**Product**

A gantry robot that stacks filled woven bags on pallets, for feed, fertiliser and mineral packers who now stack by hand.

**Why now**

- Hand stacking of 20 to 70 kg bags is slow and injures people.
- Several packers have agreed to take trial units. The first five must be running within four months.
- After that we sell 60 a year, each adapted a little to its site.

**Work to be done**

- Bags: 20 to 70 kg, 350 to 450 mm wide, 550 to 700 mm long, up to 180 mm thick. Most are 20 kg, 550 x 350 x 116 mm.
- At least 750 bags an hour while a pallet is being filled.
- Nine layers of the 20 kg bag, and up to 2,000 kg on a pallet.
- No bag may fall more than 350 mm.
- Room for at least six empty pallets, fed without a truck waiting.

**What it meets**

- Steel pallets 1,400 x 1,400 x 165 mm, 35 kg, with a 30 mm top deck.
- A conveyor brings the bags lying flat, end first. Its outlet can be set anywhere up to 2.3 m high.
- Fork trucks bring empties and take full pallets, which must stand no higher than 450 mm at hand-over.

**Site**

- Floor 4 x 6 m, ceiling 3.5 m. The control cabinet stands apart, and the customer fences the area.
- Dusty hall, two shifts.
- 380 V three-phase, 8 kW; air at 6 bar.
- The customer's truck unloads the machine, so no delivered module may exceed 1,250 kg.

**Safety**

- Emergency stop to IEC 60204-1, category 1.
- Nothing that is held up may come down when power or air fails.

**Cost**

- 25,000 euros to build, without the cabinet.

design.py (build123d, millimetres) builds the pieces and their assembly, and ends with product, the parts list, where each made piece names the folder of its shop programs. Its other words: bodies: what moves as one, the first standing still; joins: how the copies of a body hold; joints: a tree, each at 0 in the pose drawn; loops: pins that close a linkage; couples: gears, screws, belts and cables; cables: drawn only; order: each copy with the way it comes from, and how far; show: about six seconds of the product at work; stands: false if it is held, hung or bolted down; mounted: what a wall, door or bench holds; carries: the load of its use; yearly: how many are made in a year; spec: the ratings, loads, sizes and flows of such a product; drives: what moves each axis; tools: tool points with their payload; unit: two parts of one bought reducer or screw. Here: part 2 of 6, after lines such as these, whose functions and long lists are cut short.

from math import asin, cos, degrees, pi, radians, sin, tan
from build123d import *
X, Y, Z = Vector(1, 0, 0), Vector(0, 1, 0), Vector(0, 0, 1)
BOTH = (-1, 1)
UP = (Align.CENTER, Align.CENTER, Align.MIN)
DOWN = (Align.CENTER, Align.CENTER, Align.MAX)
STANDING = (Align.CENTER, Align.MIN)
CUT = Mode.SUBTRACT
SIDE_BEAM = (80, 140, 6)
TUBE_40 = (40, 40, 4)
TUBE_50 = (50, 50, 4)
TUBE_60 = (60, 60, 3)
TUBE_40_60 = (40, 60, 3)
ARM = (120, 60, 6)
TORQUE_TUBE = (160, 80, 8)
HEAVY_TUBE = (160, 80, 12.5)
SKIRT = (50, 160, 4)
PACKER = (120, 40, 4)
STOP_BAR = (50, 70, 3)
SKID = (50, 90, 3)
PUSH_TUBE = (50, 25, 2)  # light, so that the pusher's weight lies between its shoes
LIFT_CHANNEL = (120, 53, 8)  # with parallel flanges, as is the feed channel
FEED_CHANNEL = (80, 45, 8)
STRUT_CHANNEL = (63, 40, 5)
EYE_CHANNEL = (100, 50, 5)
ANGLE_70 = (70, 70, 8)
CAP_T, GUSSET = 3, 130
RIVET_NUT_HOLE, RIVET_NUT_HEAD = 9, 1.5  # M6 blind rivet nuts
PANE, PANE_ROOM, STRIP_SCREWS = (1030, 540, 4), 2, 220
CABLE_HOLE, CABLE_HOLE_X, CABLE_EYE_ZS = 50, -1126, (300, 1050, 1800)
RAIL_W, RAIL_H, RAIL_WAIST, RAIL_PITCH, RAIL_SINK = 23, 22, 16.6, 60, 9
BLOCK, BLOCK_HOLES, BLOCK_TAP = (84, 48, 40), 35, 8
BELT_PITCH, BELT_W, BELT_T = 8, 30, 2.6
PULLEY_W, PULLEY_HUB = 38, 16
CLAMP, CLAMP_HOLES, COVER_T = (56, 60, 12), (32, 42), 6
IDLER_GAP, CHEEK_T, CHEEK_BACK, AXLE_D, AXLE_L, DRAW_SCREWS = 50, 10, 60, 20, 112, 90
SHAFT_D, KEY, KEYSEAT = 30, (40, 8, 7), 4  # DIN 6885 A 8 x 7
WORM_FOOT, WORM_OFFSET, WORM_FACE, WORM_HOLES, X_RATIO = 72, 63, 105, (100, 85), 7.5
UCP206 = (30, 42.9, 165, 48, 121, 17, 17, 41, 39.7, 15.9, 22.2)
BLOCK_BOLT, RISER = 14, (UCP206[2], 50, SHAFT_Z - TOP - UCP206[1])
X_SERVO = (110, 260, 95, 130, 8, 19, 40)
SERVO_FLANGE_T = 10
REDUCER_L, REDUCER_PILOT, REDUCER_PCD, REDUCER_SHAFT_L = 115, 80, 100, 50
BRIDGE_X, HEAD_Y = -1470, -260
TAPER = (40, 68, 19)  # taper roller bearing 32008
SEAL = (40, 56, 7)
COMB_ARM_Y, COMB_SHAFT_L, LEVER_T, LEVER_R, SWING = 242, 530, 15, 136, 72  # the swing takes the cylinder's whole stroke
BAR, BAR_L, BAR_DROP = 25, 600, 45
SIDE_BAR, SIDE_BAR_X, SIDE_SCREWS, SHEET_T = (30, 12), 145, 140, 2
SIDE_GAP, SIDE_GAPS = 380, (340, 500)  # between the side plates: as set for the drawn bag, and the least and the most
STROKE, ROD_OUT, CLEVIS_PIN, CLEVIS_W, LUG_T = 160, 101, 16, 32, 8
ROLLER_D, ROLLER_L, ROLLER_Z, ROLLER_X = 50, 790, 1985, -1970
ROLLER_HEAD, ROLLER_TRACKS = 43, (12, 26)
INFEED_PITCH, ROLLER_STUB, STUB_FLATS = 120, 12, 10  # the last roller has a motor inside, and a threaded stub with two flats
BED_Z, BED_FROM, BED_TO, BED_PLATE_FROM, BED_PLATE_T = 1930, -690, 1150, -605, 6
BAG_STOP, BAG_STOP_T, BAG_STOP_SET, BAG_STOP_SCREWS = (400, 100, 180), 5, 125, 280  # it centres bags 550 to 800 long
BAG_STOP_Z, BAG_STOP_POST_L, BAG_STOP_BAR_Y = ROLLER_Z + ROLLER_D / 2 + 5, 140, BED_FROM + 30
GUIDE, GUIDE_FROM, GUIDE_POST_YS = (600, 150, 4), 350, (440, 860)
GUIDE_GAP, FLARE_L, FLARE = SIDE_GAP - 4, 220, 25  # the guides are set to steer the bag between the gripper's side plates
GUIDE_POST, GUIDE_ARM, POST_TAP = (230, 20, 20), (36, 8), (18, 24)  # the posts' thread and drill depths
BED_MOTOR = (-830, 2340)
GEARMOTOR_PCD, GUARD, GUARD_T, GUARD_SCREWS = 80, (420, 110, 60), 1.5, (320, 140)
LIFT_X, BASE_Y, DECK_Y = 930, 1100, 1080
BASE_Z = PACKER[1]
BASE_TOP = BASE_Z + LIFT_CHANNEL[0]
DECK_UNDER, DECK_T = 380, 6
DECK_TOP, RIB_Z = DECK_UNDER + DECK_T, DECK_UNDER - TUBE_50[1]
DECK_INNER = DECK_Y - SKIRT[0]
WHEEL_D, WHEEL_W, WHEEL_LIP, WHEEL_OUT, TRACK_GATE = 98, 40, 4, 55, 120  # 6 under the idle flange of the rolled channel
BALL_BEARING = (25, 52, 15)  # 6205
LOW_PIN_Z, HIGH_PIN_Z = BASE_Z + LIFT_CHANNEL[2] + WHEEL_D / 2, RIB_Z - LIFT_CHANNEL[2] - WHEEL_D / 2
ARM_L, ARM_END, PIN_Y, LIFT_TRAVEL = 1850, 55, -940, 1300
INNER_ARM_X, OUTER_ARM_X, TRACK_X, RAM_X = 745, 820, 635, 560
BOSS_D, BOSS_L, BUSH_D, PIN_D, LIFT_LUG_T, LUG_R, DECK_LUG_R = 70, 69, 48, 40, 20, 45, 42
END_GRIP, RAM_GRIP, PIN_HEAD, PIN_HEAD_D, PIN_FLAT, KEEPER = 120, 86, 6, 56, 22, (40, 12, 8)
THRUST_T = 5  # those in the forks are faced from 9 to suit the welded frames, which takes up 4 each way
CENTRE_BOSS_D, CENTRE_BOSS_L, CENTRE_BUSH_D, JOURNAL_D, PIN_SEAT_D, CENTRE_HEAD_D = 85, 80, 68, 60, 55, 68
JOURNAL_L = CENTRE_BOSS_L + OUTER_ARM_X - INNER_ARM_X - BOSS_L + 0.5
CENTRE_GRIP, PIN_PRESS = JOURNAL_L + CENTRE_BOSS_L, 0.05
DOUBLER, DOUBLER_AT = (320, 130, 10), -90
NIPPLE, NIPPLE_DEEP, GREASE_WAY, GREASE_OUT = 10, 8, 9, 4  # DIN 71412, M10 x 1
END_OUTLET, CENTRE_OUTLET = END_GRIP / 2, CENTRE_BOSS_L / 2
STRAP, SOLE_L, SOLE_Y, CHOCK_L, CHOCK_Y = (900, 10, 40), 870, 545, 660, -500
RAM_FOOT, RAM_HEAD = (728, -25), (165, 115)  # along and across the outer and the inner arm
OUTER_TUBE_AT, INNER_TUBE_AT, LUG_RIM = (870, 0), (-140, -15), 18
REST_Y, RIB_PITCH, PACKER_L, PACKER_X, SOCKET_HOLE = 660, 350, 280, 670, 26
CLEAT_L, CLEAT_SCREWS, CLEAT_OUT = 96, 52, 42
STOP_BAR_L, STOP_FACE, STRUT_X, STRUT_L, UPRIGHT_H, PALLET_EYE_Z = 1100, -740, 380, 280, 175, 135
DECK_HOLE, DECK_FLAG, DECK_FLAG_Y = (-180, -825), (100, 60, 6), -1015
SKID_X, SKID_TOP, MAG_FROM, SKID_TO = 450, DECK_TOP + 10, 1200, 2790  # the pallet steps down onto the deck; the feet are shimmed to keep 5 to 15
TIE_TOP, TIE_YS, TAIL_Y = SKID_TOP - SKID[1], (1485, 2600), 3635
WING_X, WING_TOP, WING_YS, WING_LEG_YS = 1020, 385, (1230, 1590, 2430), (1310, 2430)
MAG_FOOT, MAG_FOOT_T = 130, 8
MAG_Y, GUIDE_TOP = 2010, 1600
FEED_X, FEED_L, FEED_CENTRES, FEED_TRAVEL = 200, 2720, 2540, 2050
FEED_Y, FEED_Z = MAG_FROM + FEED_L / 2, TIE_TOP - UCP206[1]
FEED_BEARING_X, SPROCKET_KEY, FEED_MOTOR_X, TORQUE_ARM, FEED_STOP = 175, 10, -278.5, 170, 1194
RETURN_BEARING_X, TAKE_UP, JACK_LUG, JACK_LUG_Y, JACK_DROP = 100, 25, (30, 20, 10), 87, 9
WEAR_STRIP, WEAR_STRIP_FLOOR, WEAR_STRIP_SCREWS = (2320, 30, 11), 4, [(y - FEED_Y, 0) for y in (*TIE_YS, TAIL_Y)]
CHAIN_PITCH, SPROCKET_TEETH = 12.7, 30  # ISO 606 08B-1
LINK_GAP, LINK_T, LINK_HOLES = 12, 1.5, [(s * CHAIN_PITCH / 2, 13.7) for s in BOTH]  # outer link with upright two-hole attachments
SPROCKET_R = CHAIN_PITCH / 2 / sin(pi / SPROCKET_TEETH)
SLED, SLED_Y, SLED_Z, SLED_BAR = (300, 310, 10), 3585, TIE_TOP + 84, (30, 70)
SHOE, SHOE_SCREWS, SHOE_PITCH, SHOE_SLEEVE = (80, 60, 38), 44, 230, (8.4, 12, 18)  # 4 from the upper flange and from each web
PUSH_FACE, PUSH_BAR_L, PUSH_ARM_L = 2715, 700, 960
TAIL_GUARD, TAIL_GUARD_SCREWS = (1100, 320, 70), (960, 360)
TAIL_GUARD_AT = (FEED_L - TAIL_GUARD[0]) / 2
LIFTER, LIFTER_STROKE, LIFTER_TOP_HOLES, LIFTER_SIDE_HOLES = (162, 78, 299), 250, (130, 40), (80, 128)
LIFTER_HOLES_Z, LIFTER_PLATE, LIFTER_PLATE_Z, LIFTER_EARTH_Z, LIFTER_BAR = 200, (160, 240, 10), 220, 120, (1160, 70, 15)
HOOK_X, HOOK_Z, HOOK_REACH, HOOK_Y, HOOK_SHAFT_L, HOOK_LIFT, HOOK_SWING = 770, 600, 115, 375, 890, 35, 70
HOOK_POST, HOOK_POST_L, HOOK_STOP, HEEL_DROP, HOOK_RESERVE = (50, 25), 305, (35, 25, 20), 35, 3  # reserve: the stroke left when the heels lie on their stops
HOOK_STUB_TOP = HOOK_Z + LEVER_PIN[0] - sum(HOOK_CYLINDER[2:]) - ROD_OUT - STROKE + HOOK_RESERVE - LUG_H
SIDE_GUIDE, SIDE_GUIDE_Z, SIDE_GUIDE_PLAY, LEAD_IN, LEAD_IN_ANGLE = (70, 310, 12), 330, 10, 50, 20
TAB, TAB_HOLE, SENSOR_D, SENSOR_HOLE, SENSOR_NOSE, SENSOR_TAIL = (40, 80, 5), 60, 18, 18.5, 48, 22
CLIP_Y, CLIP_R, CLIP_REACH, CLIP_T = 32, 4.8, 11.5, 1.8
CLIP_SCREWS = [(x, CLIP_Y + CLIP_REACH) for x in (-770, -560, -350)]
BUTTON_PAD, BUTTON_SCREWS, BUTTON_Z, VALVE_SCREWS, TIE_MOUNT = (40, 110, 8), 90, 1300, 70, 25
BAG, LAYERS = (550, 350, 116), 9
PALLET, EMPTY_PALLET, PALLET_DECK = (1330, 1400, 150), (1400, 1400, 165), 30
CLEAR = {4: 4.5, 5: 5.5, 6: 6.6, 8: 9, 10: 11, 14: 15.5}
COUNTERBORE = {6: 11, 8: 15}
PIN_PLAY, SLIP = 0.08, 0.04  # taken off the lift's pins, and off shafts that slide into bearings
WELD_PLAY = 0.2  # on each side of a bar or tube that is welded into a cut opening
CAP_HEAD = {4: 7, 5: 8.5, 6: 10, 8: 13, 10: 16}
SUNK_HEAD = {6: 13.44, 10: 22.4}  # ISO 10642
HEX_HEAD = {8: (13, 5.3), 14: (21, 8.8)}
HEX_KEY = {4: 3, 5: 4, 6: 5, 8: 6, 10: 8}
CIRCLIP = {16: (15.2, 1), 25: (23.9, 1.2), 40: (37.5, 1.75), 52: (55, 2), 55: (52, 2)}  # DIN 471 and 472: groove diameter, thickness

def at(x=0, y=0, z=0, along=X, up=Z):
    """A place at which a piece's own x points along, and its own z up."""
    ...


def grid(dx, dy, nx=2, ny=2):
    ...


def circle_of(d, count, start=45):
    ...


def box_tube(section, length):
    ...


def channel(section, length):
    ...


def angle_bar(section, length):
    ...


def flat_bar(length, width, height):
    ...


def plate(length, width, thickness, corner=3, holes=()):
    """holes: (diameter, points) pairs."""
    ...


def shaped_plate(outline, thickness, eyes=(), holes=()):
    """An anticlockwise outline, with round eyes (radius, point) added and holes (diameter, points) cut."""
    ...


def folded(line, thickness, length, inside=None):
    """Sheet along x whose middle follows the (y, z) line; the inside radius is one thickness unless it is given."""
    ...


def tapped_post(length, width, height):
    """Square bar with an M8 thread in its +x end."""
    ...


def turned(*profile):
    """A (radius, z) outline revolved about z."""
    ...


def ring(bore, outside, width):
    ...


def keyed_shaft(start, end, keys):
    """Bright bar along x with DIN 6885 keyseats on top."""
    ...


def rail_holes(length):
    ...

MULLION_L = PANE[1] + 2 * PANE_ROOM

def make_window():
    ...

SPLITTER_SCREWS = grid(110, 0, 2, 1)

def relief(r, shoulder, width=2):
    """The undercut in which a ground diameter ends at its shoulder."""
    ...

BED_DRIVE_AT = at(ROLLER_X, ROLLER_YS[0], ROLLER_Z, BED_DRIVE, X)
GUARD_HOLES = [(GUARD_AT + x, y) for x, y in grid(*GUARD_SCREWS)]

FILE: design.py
def make_bed_motor_plate():
    y, z = BED_MOTOR[0], BED_MOTOR[1] - BED_Z
    guard = [(p.Y, p.Z - BED_Z) for p in ((BED_DRIVE_AT * Pos(*hole)).position for hole in GUARD_HOLES)]
    outline = [(BED_FROM + 5, 0), (BED_PLATE_FROM - 5, 0), (BED_PLATE_FROM - 5, 130), (BED_PLATE_FROM + 25, 130), (BED_PLATE_FROM + 25, 225),
               (y + 50, z + 85), (y - 45, z + 85), (y - 100, z - 15), (BED_FROM - 45, 115)]
    return shaped_plate(outline, 10, holes=[(50.5, [(y, z)]), (CLEAR[6], [(y + a, z + b) for a, b in circle_of(GEARMOTOR_PCD, 4)]), (6, guard)])


def hat_line(size, thickness, brim):
    _, width, high = size
    return [(s * y, z) for s in BOTH for y, z in ((width / 2 + brim, thickness / 2), (width / 2, thickness / 2), (width / 2, high))[::-s]]


def hat(line, thickness, length, screws):
    with BuildPart() as guard:
        add(folded(line, thickness, length))
        with GridLocations(*screws, 2, 2):
            Hole(CLEAR[6] / 2)
    return guard.part


GUARD_LINE = hat_line(GUARD, GUARD_T, 27)


def make_drive_guard():
    return hat(GUARD_LINE, GUARD_T, GUARD[0], GUARD_SCREWS)


def make_guard_end():
    return plate(GUARD[1] + GUARD_T, GUARD[2], GUARD_T, 2)


BAG_STOP_LINE = [(-BAG_STOP[2], BAG_STOP_T / 2), (-BAG_STOP_T / 2, BAG_STOP_T / 2), (-BAG_STOP_T / 2, BAG_STOP[1])]
BAG_STOP_Y, BAG_STOP_POST_Y = HEAD_Y - BAG[0] / 2, BAG_STOP_BAR_Y - (TUBE_40_60[0] + BAR) / 2


def make_bag_stop():  # its face is set half a bag's length from the gripper's middle
    with BuildPart() as stop:
        add(folded(BAG_STOP_LINE, BAG_STOP_T, BAG_STOP[0]))
        with BuildSketch():
            with Locations((0, BAG_STOP_POST_Y - BAG_STOP_Y + BAG_STOP_SET / 2)), GridLocations(BAG_STOP_SCREWS, 1, 2, 1):
                SlotCenterToCenter(BAG_STOP_SET, CLEAR[8], rotation=90)
        extrude(amount=BAG_STOP_T, mode=CUT)
    return stop.part


def make_bag_stop_post():
    return tapped_post(BAG_STOP_POST_L, BAR, BAR)


def make_bag_stop_bar():
    return box_tube(TUBE_40_60, ROLLER_L - 20)


GUIDE_POST_XS = {s: ROLLER_X + ROLLER_L / 2 + s * (ROLLER_L / 2 + BED_PLATE_T + 1 + GUIDE_POST[1] / 2) for s in BOTH}
GUIDE_ARM_LS = {s: abs(x - BRIDGE_X) - GUIDE_GAP / 2 - GUIDE[2] for s, x in GUIDE_POST_XS.items()}
GUIDE_LINE = [(0, GUIDE[2] / 2), (GUIDE[0], GUIDE[2] / 2), (GUIDE[0] + FLARE_L * cos(radians(FLARE)), GUIDE[2] / 2 + FLARE_L * sin(radians(FLARE)))]


def make_guide_post():
    return tapped_post(*GUIDE_POST)


def guide_arm(reach):
    """It is welded to the guide at x = 0; its slot gives the guides the range of the side plates."""
    far, near = (reach + (SIDE_GAP - gap) / 2 for gap in SIDE_GAPS)
    with BuildPart() as arm:
        with BuildSketch() as outline:
            Rectangle(far + 18, GUIDE_ARM[0], align=(Align.MIN, Align.CENTER))
            fillet(outline.vertices().group_by(Axis.X)[-1], 6)
            with Locations(((far + near) / 2, 0)):
                SlotCenterToCenter(far - near, CLEAR[8], mode=CUT)
        extrude(amount=GUIDE_ARM[1])
    return arm.part


def make_long_guide_arm():
    return guide_arm(GUIDE_ARM_LS[-1])


def make_short_guide_arm():
    return guide_arm(GUIDE_ARM_LS[1])


def make_bag_guide():
    return folded(GUIDE_LINE, GUIDE[2], GUIDE[1])


# ---------------------------------------------------------------- scissor lift


def make_packer():
    with BuildPart() as packer:
        add(box_tube(PACKER, PACKER_L))
        with Locations((100, -22, PACKER[1] / 2)):  # an M10 floor anchor bears on the lower wall
            CounterBoreHole(CLEAR[10] / 2, SOCKET_HOLE / 2, PACKER[1] / 2)
    return packer.part


def make_track_sole():  # it takes the wheel's load to the floor
    return box_tube(TUBE_40, SOLE_L)


def make_service_chock():  # laid behind a wheel, it holds the raised deck for service
    return box_tube(TUBE_40_60, CHOCK_L)


def make_base_side():
    with BuildPart() as side:
        add(channel(LIFT_CHANNEL, 2 * BASE_Y))
        with GridLocations(2 * (BASE_Y - CLEAT_OUT), CLEAT_SCREWS, 2, 2):
            Hole(CLEAR[8] / 2)
        Hole(3)  # earth screw
    return side.part


def make_base_cleat():  # the far end is screwed on, so that the wheels can be run into their channels
    with BuildPart() as cleat:
        add(angle_bar(ANGLE_70, CLEAT_L))
        with Locations((0, CLEAT_OUT)), GridLocations(CLEAT_SCREWS, 1, 2, 1):
            Hole(4)
    return cleat.part


def make_base_end():
    return channel(LIFT_CHANNEL, 2 * LIFT_X)


def pivot_lug(r, *outline):
    return shaped_plate(outline, LIFT_LUG_T, [(r, (0, 0))], [(PIN_D, [(0, 0)])])


def make_base_lug():
    reach, below = BASE_Y + PIN_Y, LOW_PIN_Z - BASE_Z
    return pivot_lug(LUG_R, (-reach, -below), (-70, -below), (0, -LUG_R), (0, LUG_R), (-70, 52), (-reach, 52))


def make_deck_lug():  # it spans the skirt from corner to corner, and runs on under the deck plate
    reach, top = DECK_INNER + PIN_Y, DECK_UNDER - HIGH_PIN_Z
    return pivot_lug(DECK_LUG_R, (-reach, -DECK_LUG_R), (0, -DECK_LUG_R), (28, -28), (130, top - 20), (130, top), (10 - reach, top), (-reach, top - 10))


def make_rest_post():
    return box_tube(TUBE_50, RIB_Z - BASE_TOP)


REST_BLOCK_L = DECK_UNDER - SKIRT[1] - BASE_TOP


def make_rest_block():
    return box_tube(TUBE_50, REST_BLOCK_L)


def make_scissor_arm():
    with BuildPart() as arm:
        add(box_tube(ARM, ARM_L + 2 * ARM_END))
        Hole(CENTRE_BOSS_D / 2)
        with Locations((-ARM_L / 2, 0)):
            Hole(BOSS_D / 2)
        with Locations((ARM_L / 2, 0)):
            Hole(PIN_D / 2)
        with Locations(*[(x, y, ARM[1] / 2) for x, y in CLIP_SCREWS]):
            Hole(2.5, ARM[2] + 1)  # for cable clips
    return arm.part


def make_arm_strap():  # it stiffens an inner arm where the rams bend it
    return flat_bar(*STRAP)


def make_arm_doubler():  # it takes the cross tube's twist into an inner arm's flanges and centre boss
    return plate(*DOUBLER, 40, [(CENTRE_BOSS_D + 0.2, [(-DOUBLER_AT, 0)])])


def sleeve(bore, outside, length, edge):
    r, big, h = bore / 2, outside / 2, length / 2
    return turned((r + edge, -h), (big - edge, -h), (big, edge - h), (big, h - edge), (big - edge, h), (r + edge, h), (r, h - edge), (r, edge - h))


def make_arm_boss():
    return sleeve(BUSH_D, BOSS_D - 0.2, BOSS_L, 1)


def make_arm_bush():  # pressed in 0.09 tight, which closes its bore by as much
    return sleeve(PIN_D + 0.09, BUSH_D + 0.09, BOSS_L, 0.5)


def centre_boss(bore):
    """The end at z = 0 looks to the other arm; it is faced when the bore is sized, after welding."""
    r, big, h = bore / 2, CENTRE_BOSS_D / 2 - 0.1, CENTRE_BOSS_L
    return turned((r, 0), (big, 0), (big, h - 1), (big - 1, h), (r + 1, h), (r, h - 1))


def make_outer_centre_boss():
    return centre_boss(CENTRE_BUSH_D)


def make_inner_centre_boss():
    return centre_boss(PIN_SEAT_D)


def make_centre_bush():  # pressed in like the others
    return sleeve(JOURNAL_D + 0.09, CENTRE_BUSH_D + 0.09, CENTRE_BOSS_L, 0.5)


def make_fork_washer():
    return ring(PIN_D + 0.5, BOSS_D - 2, THRUST_T)


def make_centre_washer():
    return ring(JOURNAL_D + 0.5, CENTRE_BOSS_D - 2, OUTER_ARM_X - INNER_ARM_X - BOSS_L - 0.3)


STUB_SEAT = WHEEL_OUT + WHEEL_LIP
STUB_CLIP = STUB_SEAT + 2 * BALL_BEARING[2]


def make_wheel_stub():
    r, seat, back = PIN_D / 2 - 0.1, BALL_BEARING[0] / 2, -ARM[1] / 2
    groove, clip = CIRCLIP[25]
    return turned((0, back), (r - 2, back), (r, back + 2), (r, WHEEL_OUT - 3), (r - 1, WHEEL_OUT - 2), (16, WHEEL_OUT - 2), (16, STUB_SEAT), (seat, STUB_SEAT),
        (seat, STUB_CLIP), (groove / 2, STUB_CLIP),
                  (groove / 2, STUB_CLIP + clip + 0.1), (seat, STUB_CLIP + clip + 0.1), (seat, STUB_CLIP + 4), (seat - 1, STUB_CLIP + 5), (0, STUB_CLIP + 5))


def make_lift_wheel():
    r, seat, clip_z = WHEEL_D / 2, (BALL_BEARING[1] - 0.01) / 2, STUB_CLIP - WHEEL_OUT  # seat M7, between a lip and a circlip
    groove, clip = CIRCLIP[52]
    return turned((23, 0), (r - 2, 0), (r, 2), (r, WHEEL_W - 2), (r - 2, WHEEL_W), (seat + 0.5, WHEEL_W), (seat, WHEEL_W - 0.5), (seat, clip_z + clip + 0.15),
                  (groove / 2, clip_z + clip + 0.15), (groove / 2, clip_z), (seat, clip_z), (seat, WHEEL_LIP), (23, WHEEL_LIP))


def pin_tip(d, r, grip, land):
    """A DIN 471 groove lies 0.5 past the grip."""
    (groove, clip), z = CIRCLIP[d], -grip - 0.5
    return [(0, z - clip - land), (r - 1, z - clip - land), (r, z - clip - land + 1), (r, z - clip - 0.1), (groove / 2, z - clip - 0.1), (groove / 2, z), (r, z)]


def pin_head(r, d, high):
    """The head bears on z = 0."""
    return [*relief(r, 0), (d / 2, 0), (d / 2, high - 1), (d / 2 - 1, high), (0, high)]


def kept_pin(grip):
    """The flat on its head lies against a keeper, so that it cannot turn in the lugs."""
    r = (PIN_D - PIN_PLAY) / 2
    with BuildPart() as pin:
        add(turned(*pin_tip(PIN_D, r, grip, PIN_HEAD), *pin_head(r, PIN_HEAD_D, PIN_HEAD)))
        with Locations((PIN_FLAT, 0, 0)):
            Box(PIN_D, PIN_HEAD_D, PIN_HEAD, align=(Align.MIN, Align.CENTER, Align.MIN), mode=CUT)
    return pin.part


def greased(blank, outlet):
    """A nipple in the head feeds the middle of the bush."""
    with BuildPart() as pin:
        add(blank)
        end = -outlet - GREASE_OUT
        add(turned((0, end - 0.3 * GREASE_WAY), (GREASE_WAY / 2, end), (GREASE_WAY / 2, PIN_HEAD), (0, PIN_HEAD)), mode=CUT)
        with Locations((0, 0, PIN_HEAD)):
            Hole(NIPPLE / 2, NIPPLE_DEEP)
        with Locations(at(0, 0, -outlet, Y, X)):
            Cylinder(GREASE_OUT / 2, JOURNAL_D, align=UP, mode=CUT)
    return pin.part


def make_end_pin():
    return greased(kept_pin(END_GRIP), END_OUTLET)


def make_centre_pin():
    """Its seat is pressed into the inner arm up to the shoulder; the outer arm turns on its journal."""
    seat, r = (PIN_SEAT_D + PIN_PRESS) / 2, (JOURNAL_D - PIN_PLAY) / 2
    return greased(turned(*pin_tip(PIN_SEAT_D, seat, CENTRE_GRIP, PIN_HEAD), *relief(seat, -JOURNAL_L), (r - 0.5, -JOURNAL_L), (r, 0.5 - JOURNAL_L),
                          *pin_head(r, CENTRE_HEAD_D, PIN_HEAD)), CENTRE_OUTLET)


def make_ram_pin():
    return kept_pin(RAM_GRIP)


def make_pin_keeper():
    return flat_bar(*KEEPER)


def make_inner_cross_tube():  # its ends are bevelled and welded through the whole wall, with an 8 fillet on top
    return box_tube(HEAVY_TUBE, 2 * (INNER_ARM_X - DOUBLER[2]) - ARM[1])


def make_outer_cross_tube():
    return box_tube(TORQUE_TUBE, 2 * OUTER_ARM_X - ARM[1])


def make_ram_foot_lug():
    face, mid = OUTER_TUBE_AT[0] - TORQUE_TUBE[0] / 2 - RAM_FOOT[0], OUTER_TUBE_AT[1] - RAM_FOOT[1]
    under = mid - TORQUE_TUBE[1] / 2
    return shaped_plate([(0, -LUG_R), (face + 70, under - 15), (face + 70, under), (face, under), (face, mid + 30), (0, LUG_R)], LIFT_LUG_T, [(LUG_R, (0, 0))],
        [(PIN_D, [(0, 0)])])


def make_ram_head_lug():  # it is slid on over the cross tube's end, and welded all round it on both faces
    (w, h, wall), tube = HEAVY_TUBE, Vector(INNER_TUBE_AT) - Vector(RAM_HEAD)
    root = Vector(w, -h - LUG_RIM) / 2
    with BuildPart() as lug:
        with BuildSketch():
            Polygon(tube - root, tube + root, (-LUG_R, -42), (0, -42), (-14, 41), align=None)  # its neck clears the rod of the raised lift
            Circle(LUG_R)
            with Locations(tube):
                RectangleRounded(w + 2 * LUG_RIM, h + 2 * LUG_RIM, 2 * wall + LUG_RIM)
                RectangleRounded(w + 2 * WELD_PLAY, h + 2 * WELD_PLAY, 2 * wall + WELD_PLAY, mode=CUT)
            Circle(PIN_D / 2, mode=CUT)
        extrude(amount=LIFT_LUG_T)
    return lug.part


def make_deck_plate():
    return plate(2 * LIFT_X, 2 * DECK_Y, DECK_T, 3, [(CABLE_HOLE, [DECK_HOLE])])  # the pallet switch's cable goes down here


def make_deck_flag():
    return flat_bar(*DECK_FLAG)


def make_skirt():
    return box_tube(SKIRT, 2 * (LIFT_X - CAP_T))


def make_skirt_cap():
    return plate(*SKIRT[:2], CAP_T, 2 * SKIRT[2], [(5, [(0, -68)])])  # vent hole


def make_deck_tube():
    return box_tube(TUBE_50, 2 * DECK_INNER)


def make_deck_rib():
    return box_tube(TUBE_50, 2 * TRACK_X)


def make_deck_track():  # it ends short of the far skirt, where the wheel goes in
    return channel(LIFT_CHANNEL, 2 * DECK_INNER - TRACK_GATE)


def make_pallet_stop():
    return box_tube(STOP_BAR, STOP_BAR_L)


def make_stop_cap():
    return plate(*STOP_BAR[:2], CAP_T, 2 * STOP_BAR[2], [(4, [(0, -26)])])  # vent hole


def make_stop_strut():
    return channel(STRUT_CHANNEL, STRUT_L)


def make_switch_upright():
    with BuildPart() as upright:
        add(channel(EYE_CHANNEL, UPRIGHT_H))
        with Locations((PALLET_EYE_Z - UPRIGHT_H / 2, 0)):
            Hole(SENSOR_HOLE / 2)
    return upright.part


# ---------------------------------------------------------------- pallet magazine

SHORT_LEG_L, WING_LEG_L = TIE_TOP - TUBE_60[1] - MAG_FOOT_T, WING_TOP - TUBE_60[1] - MAG_FOOT_T
SKID_SIDE, WING_SIDE = SKID_X + SKID[0] / 2, WING_X - TUBE_60[0] / 2
DROP_L, STUB_L = WING_TOP - HOOK_STUB_TOP, 140


def make_stand_foot():
    return plate(MAG_FOOT, 80, MAG_FOOT_T, 6, [(CLEAR[10], grid(100, 0, 2, 1) + [(0, 0)])])  # two anchors and a vent


def make_short_leg():
    return box_tube(TUBE_60, SHORT_LEG_L)


def make_wing_leg():
    return box_tube(TUBE_60, WING_LEG_L)


def cross_tie(length):
    with BuildPart() as tie:
        add(box_tube(TUBE_60, length))
        with Locations((0, 0, TUBE_60[1] / 2)):
            Hole(2.5, TUBE_60[2] + 1)  # for the chain's wear strip
    return tie.part


def make_stand_tie():
    return cross_tie(2 * SKID_X + 80)


def make_tail_tie():
    return cross_tie(2 * FEED_X + 20)


def make_skid():
    return box_tube(SKID, SKID_TO - MAG_FROM)


def make_wing_tube():
    return box_tube(TUBE_60, WING_SIDE - SKID_SIDE)


def make_wing_rail():
    return box_tube(TUBE_60, WING_YS[-1] - WING_YS[0] + TUBE_60[0])


def make_wing_cap():
    return plate(*TUBE_60[:2], CAP_T, 2 * TUBE_60[2])


def make_cylinder_drop():
    return box_tube(TUBE_60, DROP_L)


def make_cylinder_stub():
    return box_tube(TUBE_60, STUB_L)


def make_back_guide():
    return box_tube(TUBE_40_60, GUIDE_TOP - SKID_TOP)


def make_side_guide():
    """Its edge at x = 0 guides the pallets; the slope above it leads in a stack that comes down aside."""
    width, high, t = SIDE_GUIDE
    top = high + LEAD_IN / tan(radians(LEAD_IN_ANGLE))
    return shaped_plate([(0, 0), (width, 0), (width, top), (LEAD_IN, top), (0, high)], t)


def make_hook_post():
    with BuildPart() as post:
        Box(HOOK_POST_L, *HOOK_POST)
        with Locations((HOOK_Z - WING_TOP - HOOK_POST_L / 2, 0)), GridLocations(UCP206[4], 1, 2, 1):
            Hole(BLOCK_BOLT / 2)
    return post.part


def make_hook_shaft():
    with BuildPart() as shaft:
        Cylinder(SHAFT_D / 2, HOOK_SHAFT_L, rotation=(0, 90, 0))
    return shaft.part


def make_hook():
    """It opens up and outward, so the stack's weight shuts it: the heel then presses up on a stop, and the cylinder carries nothing."""
    top, heel = SKID_TOP + 2 * EMPTY_PALLET[2] + HOOK_LIFT - PALLET_DECK - HOOK_Z, UCP206[1] + HOOK_POST[1]
    outline = [(-HOOK_REACH, top - 3), (-HOOK_REACH, top - 14), (-60, top - 36), (-28, 10), (-10, -28), (40, -62), (heel, -55), (heel, -HEEL_DROP), (36, -HEEL_DROP),
               (18, 0), (18, 60), (-30, top), (3 - HOOK_REACH, top)]
    return shaped_plate(outline, LEVER_T, [(32, (0, 0))], [(SHAFT_D + 0.4, [(0, 0)])])


def make_hook_stop():
    return flat_bar(*HOOK_STOP)


def make_hook_lever():
    return shaped_plate([(0, -30), (LEVER_R, -15), (LEVER_R, 15), (0, 30)], LEVER_T, [(32, (0, 0)), (16, (LEVER_R, 0))],
        [(SHAFT_D + 0.4, [(0, 0)]), (CLEVIS_PIN, [(LEVER_R, 0)])])


def make_lifter_plate():
    return plate(*LIFTER_PLATE, 8, [(CLEAR[10], [(x, LIFTER_HOLES_Z - LIFTER_PLATE_Z + y) for x, y in grid(*LIFTER_SIDE_HOLES)]),
        (6, [(0, LIFTER_EARTH_Z - LIFTER_PLATE_Z), *[(x, LIFTER_HOLES_Z - LIFTER_PLATE_Z) for x, _ in SPLITTER_SCREWS]])])


def make_lifter_bar():
    with BuildPart() as bar:
        Box(*LIFTER_BAR)
        with Locations((0, 0, LIFTER_BAR[2] / 2)), GridLocations(*LIFTER_TOP_HOLES, 2, 2):
            CounterSinkHole(CLEAR[10] / 2, SUNK_HEAD[10] / 2, counter_sink_angle=90)
    return bar.part


def make_take_up_plate():  # it joins the tracks' near ends; the return shaft's blocks slide in its slots to tighten the chain
    half, front, back = FEED_X - FEED_CHANNEL[1], -110, JACK_LUG_Y + 18
    with BuildPart() as part:
        with BuildSketch():
            Polygon((-half, front), (half, front), (half, back - 45), (half - 40, back), (40 - half, back), (-half, back - 45), align=None)
            with Locations((0, front)):
                SlotCenterToCenter(2 * (SPROCKET_R - front), 24, rotation=90, mode=CUT)  # room for the sprocket
            with Locations((0, -TAKE_UP / 2)), GridLocations(2 * RETURN_BEARING_X, UCP206[4], 2, 2):
                SlotCenterToCenter(TAKE_UP, CLEAR[BLOCK_BOLT], rotation=90, mode=CUT)
        extrude(amount=FEED_CHANNEL[2])
    return part.part


def make_jack_lug():
    with BuildPart() as lug:
        Box(*JACK_LUG)
        with Locations((0, JACK_DROP - JACK_LUG[1] / 2)):
            Hole(4)
    return lug.part


def make_feed_track():
    with BuildPart() as track:
        add(channel(FEED_CHANNEL, FEED_L))
        with GridLocations(2 * FEED_STOP, 1, 2, 1):
            Hole(CLEAR[10] / 2)
        with GridLocations(FEED_CENTRES - 2 * TORQUE_ARM, 1, 2, 1):
            Hole(4)
        with Locations(at(0, -FEED_CHANNEL[0] / 2, FEED_X - FEED_BEARING_X, X, Y)), GridLocations(FEED_CENTRES, 1, 2, 1), GridLocations(UCP206[4], 1, 2, 1):
            Hole(CLEAR[BLOCK_BOLT] / 2, FEED_CHANNEL[2] + 1)
        with Locations(at(0, FEED_CHANNEL[0] / 2, FEED_X - TAIL_GUARD_SCREWS[1] / 2, X, Y)), GridLocations(2 * TAIL_GUARD_AT, 1, 2, 1):
            with GridLocations(TAIL_GUARD_SCREWS[0], 1, 2, 1):
                Hole(3, FEED_CHANNEL[2] + 1)
    return track.part


TAIL_GUARD_LINE, TAIL_END_H = hat_line(TAIL_GUARD, SHEET_T, 33), 280


def make_tail_guard():
    return hat(TAIL_GUARD_LINE, SHEET_T, TAIL_GUARD[0], TAIL_GUARD_SCREWS)


def make_tail_guard_end():
    return plate(TAIL_GUARD[1] + SHEET_T, TAIL_END_H, CAP_T, 2 * SHEET_T)


def make_feed_shaft():
    return keyed_shaft(FEED_MOTOR_X - 76, FEED_X, (FEED_MOTOR_X, SPROCKET_KEY))


def make_return_shaft():
    return keyed_shaft(-RETURN_BEARING_X - 25, RETURN_BEARING_X + 25, [SPROCKET_KEY])


def make_sled_plate():
    return plate(*SLED)


SHOE_Z = TIE_TOP + FEED_CHANNEL[2] + SHOE[1] / 2


def make_sled_bar():
    with BuildPart() as bar:
        Box(SLED[1], SLED_BAR[1], SLED_BAR[0])
        with Locations((0, SHOE_Z - SLED_Z + SLED_BAR[1] / 2)), GridLocations(SHOE_PITCH, 1, 2, 1), GridLocations(SHOE_SCREWS, 1, 2, 1):
            Hole(4)
    return bar.part


def make_shoe():
    with BuildPart() as shoe:
        Box(*SHOE, align=UP)
        chamfer(shoe.edges().filter_by(Axis.Z), 3)
        with Locations((0, 0, SHOE[2])), GridLocations(SHOE_SCREWS, 1, 2, 1):
            CounterBoreHole(SHOE_SLEEVE[1] / 2, COUNTERBORE[8] / 2, SHOE[2] - SHOE_SLEEVE[2] + 0.1)  # the screw's head bears on the sleeve
    return shoe.part


DOG_L = SLED_Z - FEED_Z - SPROCKET_R


def make_chain_dog():  # screwed between the plates of the chain's attachment link
    return shaped_plate([(-15, 7), (15, 7), (60, DOG_L - 10), (60, DOG_L), (-60, DOG_L), (-60, DOG_L - 10)], LINK_GAP, holes=[(CLEAR[4], LINK_HOLES)])


def make_push_arm():
    return box_tube(PUSH_TUBE, PUSH_ARM_L)


def make_push_bar():
    return box_tube(PUSH_TUBE, PUSH_BAR_L)


# ---------------------------------------------------------------- bought parts


def cap_screw(d, length):
    with BuildPart() as screw:
        Cylinder(d / 2, length, align=DOWN)
        Cylinder(CAP_HEAD[d] / 2, d, align=UP)
        with BuildSketch(Plane.XY.offset(d)):
            RegularPolygon(HEX_KEY[d] / 2, 6, major_radius=False)
        extrude(amount=-0.55 * d, mode=CUT)
    return screw.part


def sunk_screw(d, length):
    r = SUNK_HEAD[d] / 2
    with BuildPart() as screw:
        add(turned((0, -length), (d / 2, -length), (d / 2, d / 2 - r), (r, 0), (0, 0)))
        with BuildSketch():
            RegularPolygon(round(0.6 * d) / 2, 6, major_radius=False)
        extrude(amount=-0.45 * d, mode=CUT)
    return screw.part


def clevis_pin(grip):
    r = (CLEVIS_PIN - 0.06) / 2
    return turned(*pin_tip(CLEVIS_PIN, r, grip, 4), *pin_head(r, 20, 4))


def hex_bolt(d, length):
    flats, height = HEX_HEAD[d]
    with BuildPart() as bolt:
        Cylinder(d / 2, length, align=DOWN)
        with BuildSketch():
            RegularPolygon(flats / 2, 6, major_radius=False)
        extrude(amount=height)
    return bolt.part


def set_screw(d, length):
    with BuildPart() as screw:
        Cylinder(d / 2, length, align=DOWN)
        chamfer(screw.edges().sort_by(Axis.Z)[0], 0.6)
        with BuildSketch():
            RegularPolygon(d / 4, 6, major_radius=False)
        extrude(amount=-d / 2, mode=CUT)
    return screw.part


def nut(d, flats, height):
    with BuildPart() as part:
        with BuildSketch():
            RegularPolygon(flats / 2, 6, major_radius=False)
            Circle(d / 2, mode=CUT)
        extrude(amount=height)
    return part.part


def make_rivet_nut():  # drawn without the collar that folds out behind the wall
    r = RIVET_NUT_HOLE / 2
    return turned((3, -16.5), (r - 0.4, -16.5), (r, -16), (r, 0), (6.5, 0), (6.5, RIVET_NUT_HEAD), (3.6, RIVET_NUT_HEAD), (3.6, -10), (3, -10))


def make_cable_clip():
    """The cable runs along y; the screw stands at the origin."""
    with BuildPart() as clip:
        with BuildSketch(Plane.XZ):
            with Locations((-CLIP_REACH, 0)):
                Rectangle(CLIP_REACH + 6, CLIP_T, align=Align.MIN)
            with Locations((-CLIP_REACH, CLIP_R)):
                Circle(CLIP_R - 0.1)
                Circle(2.5, mode=CUT)
        extrude(amount=6, both=True)
        Hole(2.65)
    return clip.part


def make_earth_lug():
    with BuildPart() as lug:
        add(shaped_plate([(0, -2.4), (13, -2.4), (13, 2.4), (0, 2.4)], 1, [(6, (0, 0))], [(6.4, [(0, 0)])]))
        with Locations(at(12.2, 0, 2.9, Y, X)):
            add(ring(3.6, 5.6, 6.2))
    return lug.part


def make_grease_nipple():
    with BuildPart() as nipple:
        add(turned((0, -5.5), (4.4, -5.5), (NIPPLE / 2, -4.9), (NIPPLE / 2, 3), (3, 3), (2.45, 4.4), (2.45, 5.8), (3.25, 6.8), (3.25, 7.9), (1.6, 10.5), (0, 10.5)))
        with BuildSketch():
            RegularPolygon(5.5, 6, major_radius=False, rotation=30)
        extrude(amount=3)
    return nipple.part


def circlip(size, band):
    """DIN 471 on a shaft; DIN 472, in a bore, with a negative band."""
    groove, t = CIRCLIP[size]
    with BuildPart() as clip:
        add(ring(*sorted((groove, groove + 2 * band)), t))
        Box(size, 3, 3 * t, align=(Align.MIN, Align.CENTER, Align.CENTER), mode=CUT)
    return clip.part


def parallel_key(length, width, height):
    with BuildPart() as key:
        with BuildSketch():
            SlotOverall(length, width)
        extrude(amount=height)
    return key.part


def bearing_ring(bore, outside, width):
    return turned((bore / 2 + 0.6, 0), (outside / 2 - 0.6, 0), (outside / 2, 0.6), (outside / 2, width - 0.6), (outside / 2 - 0.6, width), (bore / 2 + 0.6, width),
        (bore / 2, width - 0.6), (bore / 2, 0.6))


def make_taper_cup():
    return turned((29, 0), (TAPER[1] / 2 - 1, 0), (TAPER[1] / 2, 1), (TAPER[1] / 2, 14.5), (32, 14.5))


def make_taper_cone():  # with its rollers
    r = TAPER[0] / 2
    return turned((r, 1.5), (r + 1, 0.5), (29.05, 0.5), (31.95, 14.5), (26, 17), (26, TAPER[2]), (r + 1, TAPER[2]), (r, TAPER[2] - 1))


def make_lip_seal():
    r, big, h = SEAL[0] / 2, SEAL[1] / 2, SEAL[2]
    return turned((r + 1, 0), (big, 0), (big, h), (big - 2, h), (big - 2, 2), (r + 2.5, 2), (r + 2, h - 1), (r, h - 1), (r, h - 3))

def make_lock_nut():
    with BuildPart() as part:
        add(ring(30, 45, 7))
        with PolarLocations(22.5, 4):
            Box(4, 5, 20, mode=CUT)
    return part.part


def shock_absorber(size):  # the button's face lies on z = 0; rod and body are drawn as one
    d, stroke, length, _ = size
    return turned((0, -length), (d / 2 - 1, -length), (d / 2, 1 - length), (d / 2, -stroke - 10), (0.15 * d, -stroke - 10), (0.15 * d, -10), (0.38 * d, -10),
                  (0.38 * d, -1), (0.38 * d - 1, 0), (0, 0))


def make_tie_mount():
    """The cable runs along x through its tie."""
    with BuildPart() as mount:
        add(plate(TIE_MOUNT, TIE_MOUNT, 3, 2))
        with BuildSketch(Plane.YZ):
            RectangleRounded(9, 10.5, 2, align=STANDING)
            with Locations((0, 6)):
                Circle(2.8, mode=CUT)
        extrude(amount=2, both=True)
    return mount.part


def make_grommet():
    r, wall = CABLE_HOLE / 2, SIDE_BEAM[2]
    return turned((r - 2, -wall - 2), (r + 3, -wall - 2), (r + 3, -wall), (r, -wall), (r, 0), (r + 3, 0), (r + 3, 2), (r - 2, 2))


def make_window_gasket():  # squeezed from 3 to 2; it takes up the pane's growth in the warm
    with BuildPart() as gasket:
        add(plate(PANE[0] + 2 * PANE_ROOM, MULLION_L, PANE[2], 7))
        add(make_window(), mode=CUT)
    return gasket.part


def rail_bar(length, play=0):
    w, n, h = RAIL_W / 2 + play, RAIL_WAIST / 2 + play, RAIL_H + play
    side = [(w, 0), (w, 10), (n, 13), (n, 15), (w, 18), (w, h)]
    with BuildPart() as bar:
        with BuildSketch(Plane.YZ):
            Polygon(*side, *[(-y, z) for y, z in reversed(side)], align=None)
        extrude(amount=length / 2, both=True)
    return bar.part


def profile_rail(length):
    with BuildPart() as rail:
        add(rail_bar(length))
        with Locations((0, 0, RAIL_H)), Locations(*rail_holes(length)):
            CounterBoreHole(3.5, 5.5, RAIL_SINK, RAIL_H)
    return rail.part


def make_guide_block():
    length, width, height = BLOCK
    with BuildPart() as block:
        with Locations((0, 0, 5.5)):
            Box(58, width, height - 5.5, align=UP)
            Box(length, width - 2, height - 7.5, align=UP)  # end caps with wipers
        add(rail_bar(length, 0.08), mode=CUT)
        with Locations((0, 0, height)), GridLocations(BLOCK_HOLES, BLOCK_HOLES, 2, 2):
            Hole(3, BLOCK_TAP)
    return block.part


def pillow_housing(size):
    bore, high, length, width, bolts, slot, foot, r, rim, short, long = size
    with BuildPart() as housing:
        with BuildSketch():
            RectangleRounded(length, width, 0.3 * width)
            with GridLocations(bolts, 1, 2, 1):
                SlotOverall(slot + 4, slot, mode=CUT)
        extrude(amount=foot)
        with BuildSketch(Plane.XZ):
            with Locations((0, high)):
                Circle(r)
            Polygon((-r - 3, foot), (r + 3, foot), (r - 1, high), (1 - r, high), align=None)
        extrude(amount=long - 7.5, both=True)
        with Locations(Pos(0, 0, high) * Rot(0, -40, 0)):
            Cylinder(3, r + 7, align=UP)  # grease nipple
        with Locations(at(0, 0, high, X, Y)):
            Hole(rim / 2 + 0.05)
            Hole(rim / 2 + 6.05, 4.05)  # ball track
    return housing.part


def pillow_ring(size):
    """The inner ring with its balls, about z; its grub screw stands along x."""
    bore, rim, short, long = size[0] / 2, size[8] / 2, *size[9:]
    with BuildPart() as part:
        add(turned((bore + 0.6, -short), (rim, -short), (rim, -4), (rim + 6, -4), (rim + 6, 4), (rim, 4), (rim, long), (bore + 0.6, long), (bore, long - 0.6),
            (bore, 0.6 - short)))
        with Locations(at(rim, 0, long - 4, Y, X)):
            Hole(3, rim / 2)
    return part.part


def toothed_wheel(teeth, d):
    with BuildPart() as wheel:
        with BuildSketch():
            Circle(d / 2)
            with PolarLocations(d / 2 - 1, teeth):
                Circle(2.6, mode=CUT)
        extrude(amount=PULLEY_W / 2 - 2, both=True)
        with Locations(*[(0, 0, s * (PULLEY_W / 2 - 1)) for s in BOTH]):
            Cylinder(d / 2 + 5, 2)
    return wheel.part


def keyed_bore(d, length):
    """The room of a shaft along z with its DIN 6885 key toward x."""
    width, over = (8, 3.3) if d > 22 else (6, 2.8) if d > 17 else (5, 2.3)
    with BuildPart() as room:
        Cylinder(d / 2, length)
        Box(d / 2 + over, width, length, align=(Align.MIN, Align.CENTER, Align.CENTER))
    return room.part


PULLEY_SCREW_Z = (PULLEY_W + PULLEY_HUB) / 2
HUB_WALL = 12


def drive_pulley(teeth, d, bore, screw_z):
    """Without a hub, the set screw lies at the bottom of a hole between two teeth."""
    with BuildPart() as pulley:
        add(toothed_wheel(teeth, d))
        if screw_z:
            Cylinder(bore / 2 + HUB_WALL, PULLEY_W / 2 + PULLEY_HUB, align=UP)
        add(keyed_bore(bore, 100), mode=CUT)
        with Locations(at(0, d / 2, screw_z, X, Y)):
            Hole(3, d / 2)
    return pulley.part


def idler_pulley(teeth, d):
    with BuildPart() as pulley:
        add(toothed_wheel(teeth, d))
        Hole(14.05)
        with Locations((0, 0, -10), (0, 0, 10)):
            Hole(20.05, 4.05)  # ball tracks of its two 6204 bearings
    return pulley.part


def make_idler_core():
    with BuildPart() as core:
        Cylinder(14, IDLER_GAP - 0.4)
        with Locations((0, 0, -10), (0, 0, 10)):
            Cylinder(20, 8)
        Hole(AXLE_D / 2)
    return core.part


def belt(centres, d, thickness, width):  # drawn as its back, without teeth or ribs
    with BuildPart() as band:
        with BuildSketch():
            with Locations((centres / 2, 0)):
                SlotCenterToCenter(centres, d + 2 * thickness)
                SlotCenterToCenter(centres, d, mode=CUT)
        extrude(amount=width / 2, both=True)
    return band.part


def make_belt_clamp():
    with BuildPart() as clamp:
        add(plate(*CLAMP, 2, [(CLEAR[6], grid(*CLAMP_HOLES))]))
        with Locations((0, 0, CLAMP[2] - 1)), GridLocations(BELT_PITCH, 1, 7, 1):
            Cylinder(2.6, BELT_W + 2, rotation=(90, 0, 0), mode=CUT)
    return clamp.part


def servo_stator(size):
    """The flange bears on z = 0; the socket for power and encoder stands on the x side."""
    flange, length, pilot, pcd, screw, shaft, _ = size
    with BuildPart() as motor:
        add(plate(flange, flange, SERVO_FLANGE_T, 4, [(CLEAR[screw], circle_of(pcd, 4))]))
        with BuildSketch(Plane.XY.offset(SERVO_FLANGE_T)):
            Rectangle(flange, flange)
            Rectangle(pcd - 2.2 * screw, pcd - 2.2 * screw, rotation=45, mode=Mode.INTERSECT)
        extrude(amount=0.8 * length - SERVO_FLANGE_T)
        Cylinder(0.42 * flange, length, align=UP)  # encoder cap
        Cylinder(pilot / 2 - 0.02, 3, align=DOWN)
        with Locations((flange / 2 + 7, 0, 0.7 * length)):
            with Locations(*[(0, y) for y in ((0, 22) if flange > 100 else (0,))]):  # the large motor has an encoder socket of its own
                Box(18, 22, 22)
                Cylinder(8, 30, align=UP)
        with Locations((0, 0, 20)):
            Cylinder(0.27 * flange + 0.5, 0.55 * length, align=UP, mode=CUT)  # air gap
        with Locations((0, 0, 0.88 * length)):
            Hole(0.3 * flange + 0.5, 1.1)
        with Locations((0, 0, -3)):
            Cylinder(shaft / 2 + 0.05, 0.88 * length + 3, align=UP, mode=CUT)
    return motor.part


def servo_rotor(size):
    flange, length, _, _, _, shaft, out = size
    with BuildPart() as rotor:
        with Locations((0, 0, -out)):
            Cylinder(shaft / 2, out + 0.88 * length, align=UP)
        with Locations((0, 0, 21)):
            Cylinder(0.27 * flange, 0.55 * length - 2, align=UP)  # magnets
        with Locations((0, 0, 0.88 * length)):
            Cylinder(0.3 * flange, 2)  # encoder disc
        with Locations((shaft / 2, 0, 12 - out)):
            Box(4, 6 if shaft > 17 else 5, 20)  # key
    return rotor.part


def reducer_case(servo):
    """A planetary reducer: its output flange bears on z = 0, the motor on its top."""
    with BuildPart() as case:
        add(plate(90, 90, 14, 8, [(6, circle_of(REDUCER_PCD, 4))]))
        Cylinder(40, REDUCER_L, align=UP)
        Cylinder(REDUCER_PILOT / 2 - 0.02, 3, align=DOWN)
        with Locations((0, 0, REDUCER_L)):
            Box(82, 82, 20, align=DOWN)
            Hole(servo[2] / 2, 4)
            with Locations(*circle_of(servo[3], 4)):
                Hole(servo[4] / 2, 14)
        add(turned((0, -3), (12.55, -3), (12.55, 29.9), (33, 29.9), (33, 66), (17.05, 66), (17.05, 89.9), (22.05, 89.9), (22.05, 98.1), (17.05, 98.1), (17.05, REDUCER_L),
            (0, REDUCER_L)), mode=CUT)
        with Locations((0, 0, 14)):
            Hole(20.05, 6.1)  # output bearing
    return case.part


def reducer_carrier(shaft):
    with BuildPart() as carrier:
        add(turned((0, -REDUCER_SHAFT_L), (shaft / 2 - 1, -REDUCER_SHAFT_L), (shaft / 2, 1 - REDUCER_SHAFT_L), (shaft / 2, -4), (12.5, -4), (12.5, 8), (20, 8),
            (20, 20), (12.5, 20), (12.5, 30), (31, 30), (31, 42), (0, 42)))
        with Locations((0, 0, 42)), PolarLocations(19, 3):
            Cylinder(13, 20, align=UP)  # planets
        with Locations((shaft / 2, 0, -28.5)):
            Box(5, 6, 25)  # key
    return carrier.part


def reducer_sun(servo):
    with BuildPart() as sun:
        add(turned((0, 43), (5.5, 43), (5.5, 68), (17, 68), (17, 90), (22, 90), (22, 98), (17, 98), (17, REDUCER_L - 5), (0, REDUCER_L - 5)))
        with Locations((0, 0, REDUCER_L)):
            add(keyed_bore(servo[5], 2 * servo[6]), mode=CUT)
    return sun.part


def worm_case():
    """Size 63: the hollow output lies along y, the worm stands upright beside it."""
    with BuildPart() as case:
        with BuildSketch(Plane.XZ):
            RectangleRounded(2 * WORM_FOOT, 2 * WORM_FOOT, 8)
        extrude(amount=51.5, both=True)
        with Locations((0, -51.5, 0), (0, 51.5, 0)):
            Box(124, 34, 112, mode=CUT)
        with Locations((WORM_FOOT, 0, 0)), GridLocations(1, 22, 1, 3):
            Box(12, 16, 120, mode=CUT)  # cooling ribs
        Cylinder(54, 106, rotation=(90, 0, 0))
        with Locations((-WORM_OFFSET, 0, 2 - WORM_FOOT)):
            Cylinder(36, WORM_FOOT + WORM_FACE - 2, align=UP)
        with Locations(at(up=Y)):
            Hole(22.55)
            Hole(50.5, 15.1)
    return case.part


def make_x_gearbox():
    flange, _, pilot, pcd, screw, _, _ = X_SERVO
    with BuildPart() as case:
        add(worm_case())
        with Locations((-WORM_OFFSET, 0, WORM_FACE - 16)):
            add(plate(flange + 6, flange + 6, 16, 8, [(screw, circle_of(pcd, 4))]))
        with Locations((-WORM_OFFSET, 0, WORM_FACE)):
            Hole(pilot / 2, 4)
        with Locations((-WORM_OFFSET, 0, 0)):
            add(turned((0, -60.1), (13, -60.1), (13, 54.9), (22.05, 54.9), (22.05, 63.1), (16.05, 63.1), (16.05, WORM_FACE), (0, WORM_FACE)), mode=CUT)
        with Locations((0, 0, -WORM_FOOT)), GridLocations(*WORM_HOLES, 2, 2):
            Hole(4, 15)
    return case.part


def make_worm():
    with BuildPart() as worm:
        add(turned((0, -60), (12, -60), (12, 55), (22, 55), (22, 63), (16, 63), (16, WORM_FACE - 5), (0, WORM_FACE - 5)))
        with Locations((0, 0, WORM_FACE)):
            add(keyed_bore(X_SERVO[5], 2 * X_SERVO[6]), mode=CUT)
    return worm.part


WHEEL_SCREW_Z = 63


def make_worm_wheel():
    with BuildPart() as wheel:
        add(turned((0, -56), (22.5, -56), (22.5, -15), (50, -15), (50, 15), (22.5, 15), (22.5, 55), (SHAFT_D / 2 + HUB_WALL, 55), (SHAFT_D / 2 + HUB_WALL, 71), (0, 71)))
        add(keyed_bore(SHAFT_D, 160), mode=CUT)
        with Locations(at(0, SHAFT_D / 2 + HUB_WALL, WHEEL_SCREW_Z, X, Y)):
            Hole(3, HUB_WALL + 2)
    return wheel.part


TORQUE_EYE = (TORQUE_ARM, TIE_TOP + FEED_CHANNEL[0] / 2 - FEED_Z)


def make_feed_gearmotor():
    with BuildPart() as unit:
        add(worm_case())
        with Locations((-WORM_OFFSET, 0, WORM_FACE)):
            add(turned((0, -10), (60, -10), (60, 10), (78, 25), (78, 190), (81, 190), (81, 240), (65, 255), (0, 255)))
            with Locations((0, -95, 90)):
                Box(90, 50, 90)  # terminal box
        with BuildSketch(Plane.XZ.offset(-51.5)):
            SlotCenterPoint((0.65 * TORQUE_EYE[0], 0.65 * TORQUE_EYE[1]), TORQUE_EYE, 36)  # torque arm
            with Locations(TORQUE_EYE):
                Circle(CLEAR[8] / 2, mode=CUT)
        extrude(amount=FEED_MOTOR_X + FEED_X + 51.5)
    return unit.part


def make_bed_gearmotor():
    """Its face bears on z = 0 and its shaft points to +z."""
    with BuildPart() as unit:
        add(turned((0, -290), (52, -290), (64, -278), (64, -225), (56, -225), (56, -105), (66, -100), (66, -25), (52, -12), (52, 0), (25, 0), (25, 4), (0, 4)))
        with Locations((0, 0, -165)), PolarLocations(58, 18):
            Box(12, 4, 120)  # fins
        with Locations((0, -75, -150)):
            Box(70, 45, 70)  # terminal box
        with Locations(*circle_of(GEARMOTOR_PCD, 4)):
            Hole(3, 12)
        Hole(9.05, 60)
        with Locations((0, 0, -50)):
            Hole(45.5, 10.1)
    return unit.part


def make_bed_motor_shaft():
    with BuildPart() as shaft:
        add(turned((0, -60), (45, -60), (45, -40), (9, -40), (9, 45), (8, 46), (0, 46)))
        with Locations((9, 0, 30)):
            Box(5, 6, 25)  # key
    return shaft.part


def make_bed_pulley():
    r = ROLLER_HEAD / 2
    with BuildPart() as pulley:
        add(turned((0, -8), (r + 2, -8), (r + 2, -6), (r, -6), (r, 6), (r + 2, 6), (r + 2, 8), (9 + HUB_WALL, 8), (9 + HUB_WALL, 24), (0, 24)))
        add(keyed_bore(18, 60), mode=CUT)
        with Locations(at(0, 9 + HUB_WALL, 16, X, Y)):
            Hole(3, HUB_WALL + 2)
    return pulley.part


def make_roller():
    r, head, end = ROLLER_D / 2, ROLLER_HEAD / 2, ROLLER_L - 4
    return turned((7.05, 4), (head, 4), (head, 35), (r, 35), (r, end), (7.05, end), (7.05, end - 16), (r - 1.5, end - 16), (r - 1.5, 45), (7.05, 45))


def make_roller_axle():
    end = ROLLER_L
    return turned((4, 0), (9, 0), (9, 3.9), (7, 3.9), (7, end - 3.9), (9, end - 3.9), (9, end), (4, end), (4, end - 18), (0, end - 18), (0, 18), (4, 18))


def make_motor_roller_axle():  # with its stator; the lead leaves through the hollow stub
    end, r = ROLLER_L, ROLLER_STUB / 2
    with BuildPart() as axle:
        add(turned((4, 0), (9, 0), (9, 3.9), (7, 3.9), (7, end - 300), (21, end - 300), (21, end - 20), (7, end - 20), (7, end - 3.9), (9, end - 3.9), (9, end),
                   (r, end), (r, end + 22), (3.5, end + 22), (3.5, end), (0, end), (0, 18), (4, 18)))
        with Locations((0, 0, end)), GridLocations(STUB_FLATS + 4, 1, 2, 1):
            Box(4, ROLLER_STUB, 22, align=UP, mode=CUT)
    return axle.part


SPROCKET_SCREW_Z = 16


def make_sprocket():
    with BuildPart() as wheel:
        with BuildSketch():
            Circle(SPROCKET_R + 3)
            with PolarLocations(SPROCKET_R, SPROCKET_TEETH):
                Circle(4.3, mode=CUT)
                Polygon((-1, -4), (5, -6.2), (5, 6.2), (-1, 4), align=None, mode=CUT)
        extrude(amount=3.6, both=True)
        Cylinder(SHAFT_D / 2 + HUB_WALL, 26, align=UP)
        add(keyed_bore(SHAFT_D, 60), mode=CUT)
        with Locations(at(0, SHAFT_D / 2 + HUB_WALL, SPROCKET_SCREW_Z, X, Y)):
            Hole(3, HUB_WALL + 2)
    return wheel.part


def make_feed_chain():  # the inner plates are drawn as two bands, and the rollers of the straight runs as a strip
    straight = round(FEED_CENTRES / CHAIN_PITCH)
    half = [(-FEED_CENTRES / 2 + k * CHAIN_PITCH, -SPROCKET_R) for k in range(straight)]
    half += [(FEED_CENTRES / 2 + x, y) for x, y in circle_of(2 * SPROCKET_R, SPROCKET_TEETH, -90)[:SPROCKET_TEETH // 2]]
    with BuildPart() as chain:
        with BuildSketch(Plane.XY.offset(4), Plane.XY.offset(-5.9)):
            SlotCenterToCenter(FEED_CENTRES, 2 * SPROCKET_R + 11.8)
            SlotCenterToCenter(FEED_CENTRES, 2 * SPROCKET_R - 11.8, mode=CUT)
        extrude(amount=1.9)
        with Locations(*[(s * x, s * y) for s in BOTH for x, y in half if abs(x) > FEED_CENTRES / 2 - 60]):
            Cylinder(4.25, 8)
        with GridLocations(1, 2 * SPROCKET_R, 1, 2):
            Box(FEED_CENTRES - 120, 6, 8)
    return chain.part


def make_wear_strip():  # it carries the chain's upper run over the ties
    with BuildPart() as strip:
        Box(*WEAR_STRIP, align=UP)
        chamfer(strip.edges().group_by(Axis.Z)[-1].filter_by(Axis.Y), 3)
        with Locations((0, 0, WEAR_STRIP[2])), Locations(*WEAR_STRIP_SCREWS):
            CounterBoreHole(CLEAR[5] / 2, 5, WEAR_STRIP[2] - WEAR_STRIP_FLOOR)
    return strip.part


def make_link_plate():
    with BuildPart() as link:
        with BuildSketch():
            with Locations((0, -5.9)):
                RectangleRounded(24, 26.7, 4, align=STANDING)
            with Locations(*LINK_HOLES):
                Circle(CLEAR[4] / 2, mode=CUT)
        extrude(amount=LINK_T)
    return link.part
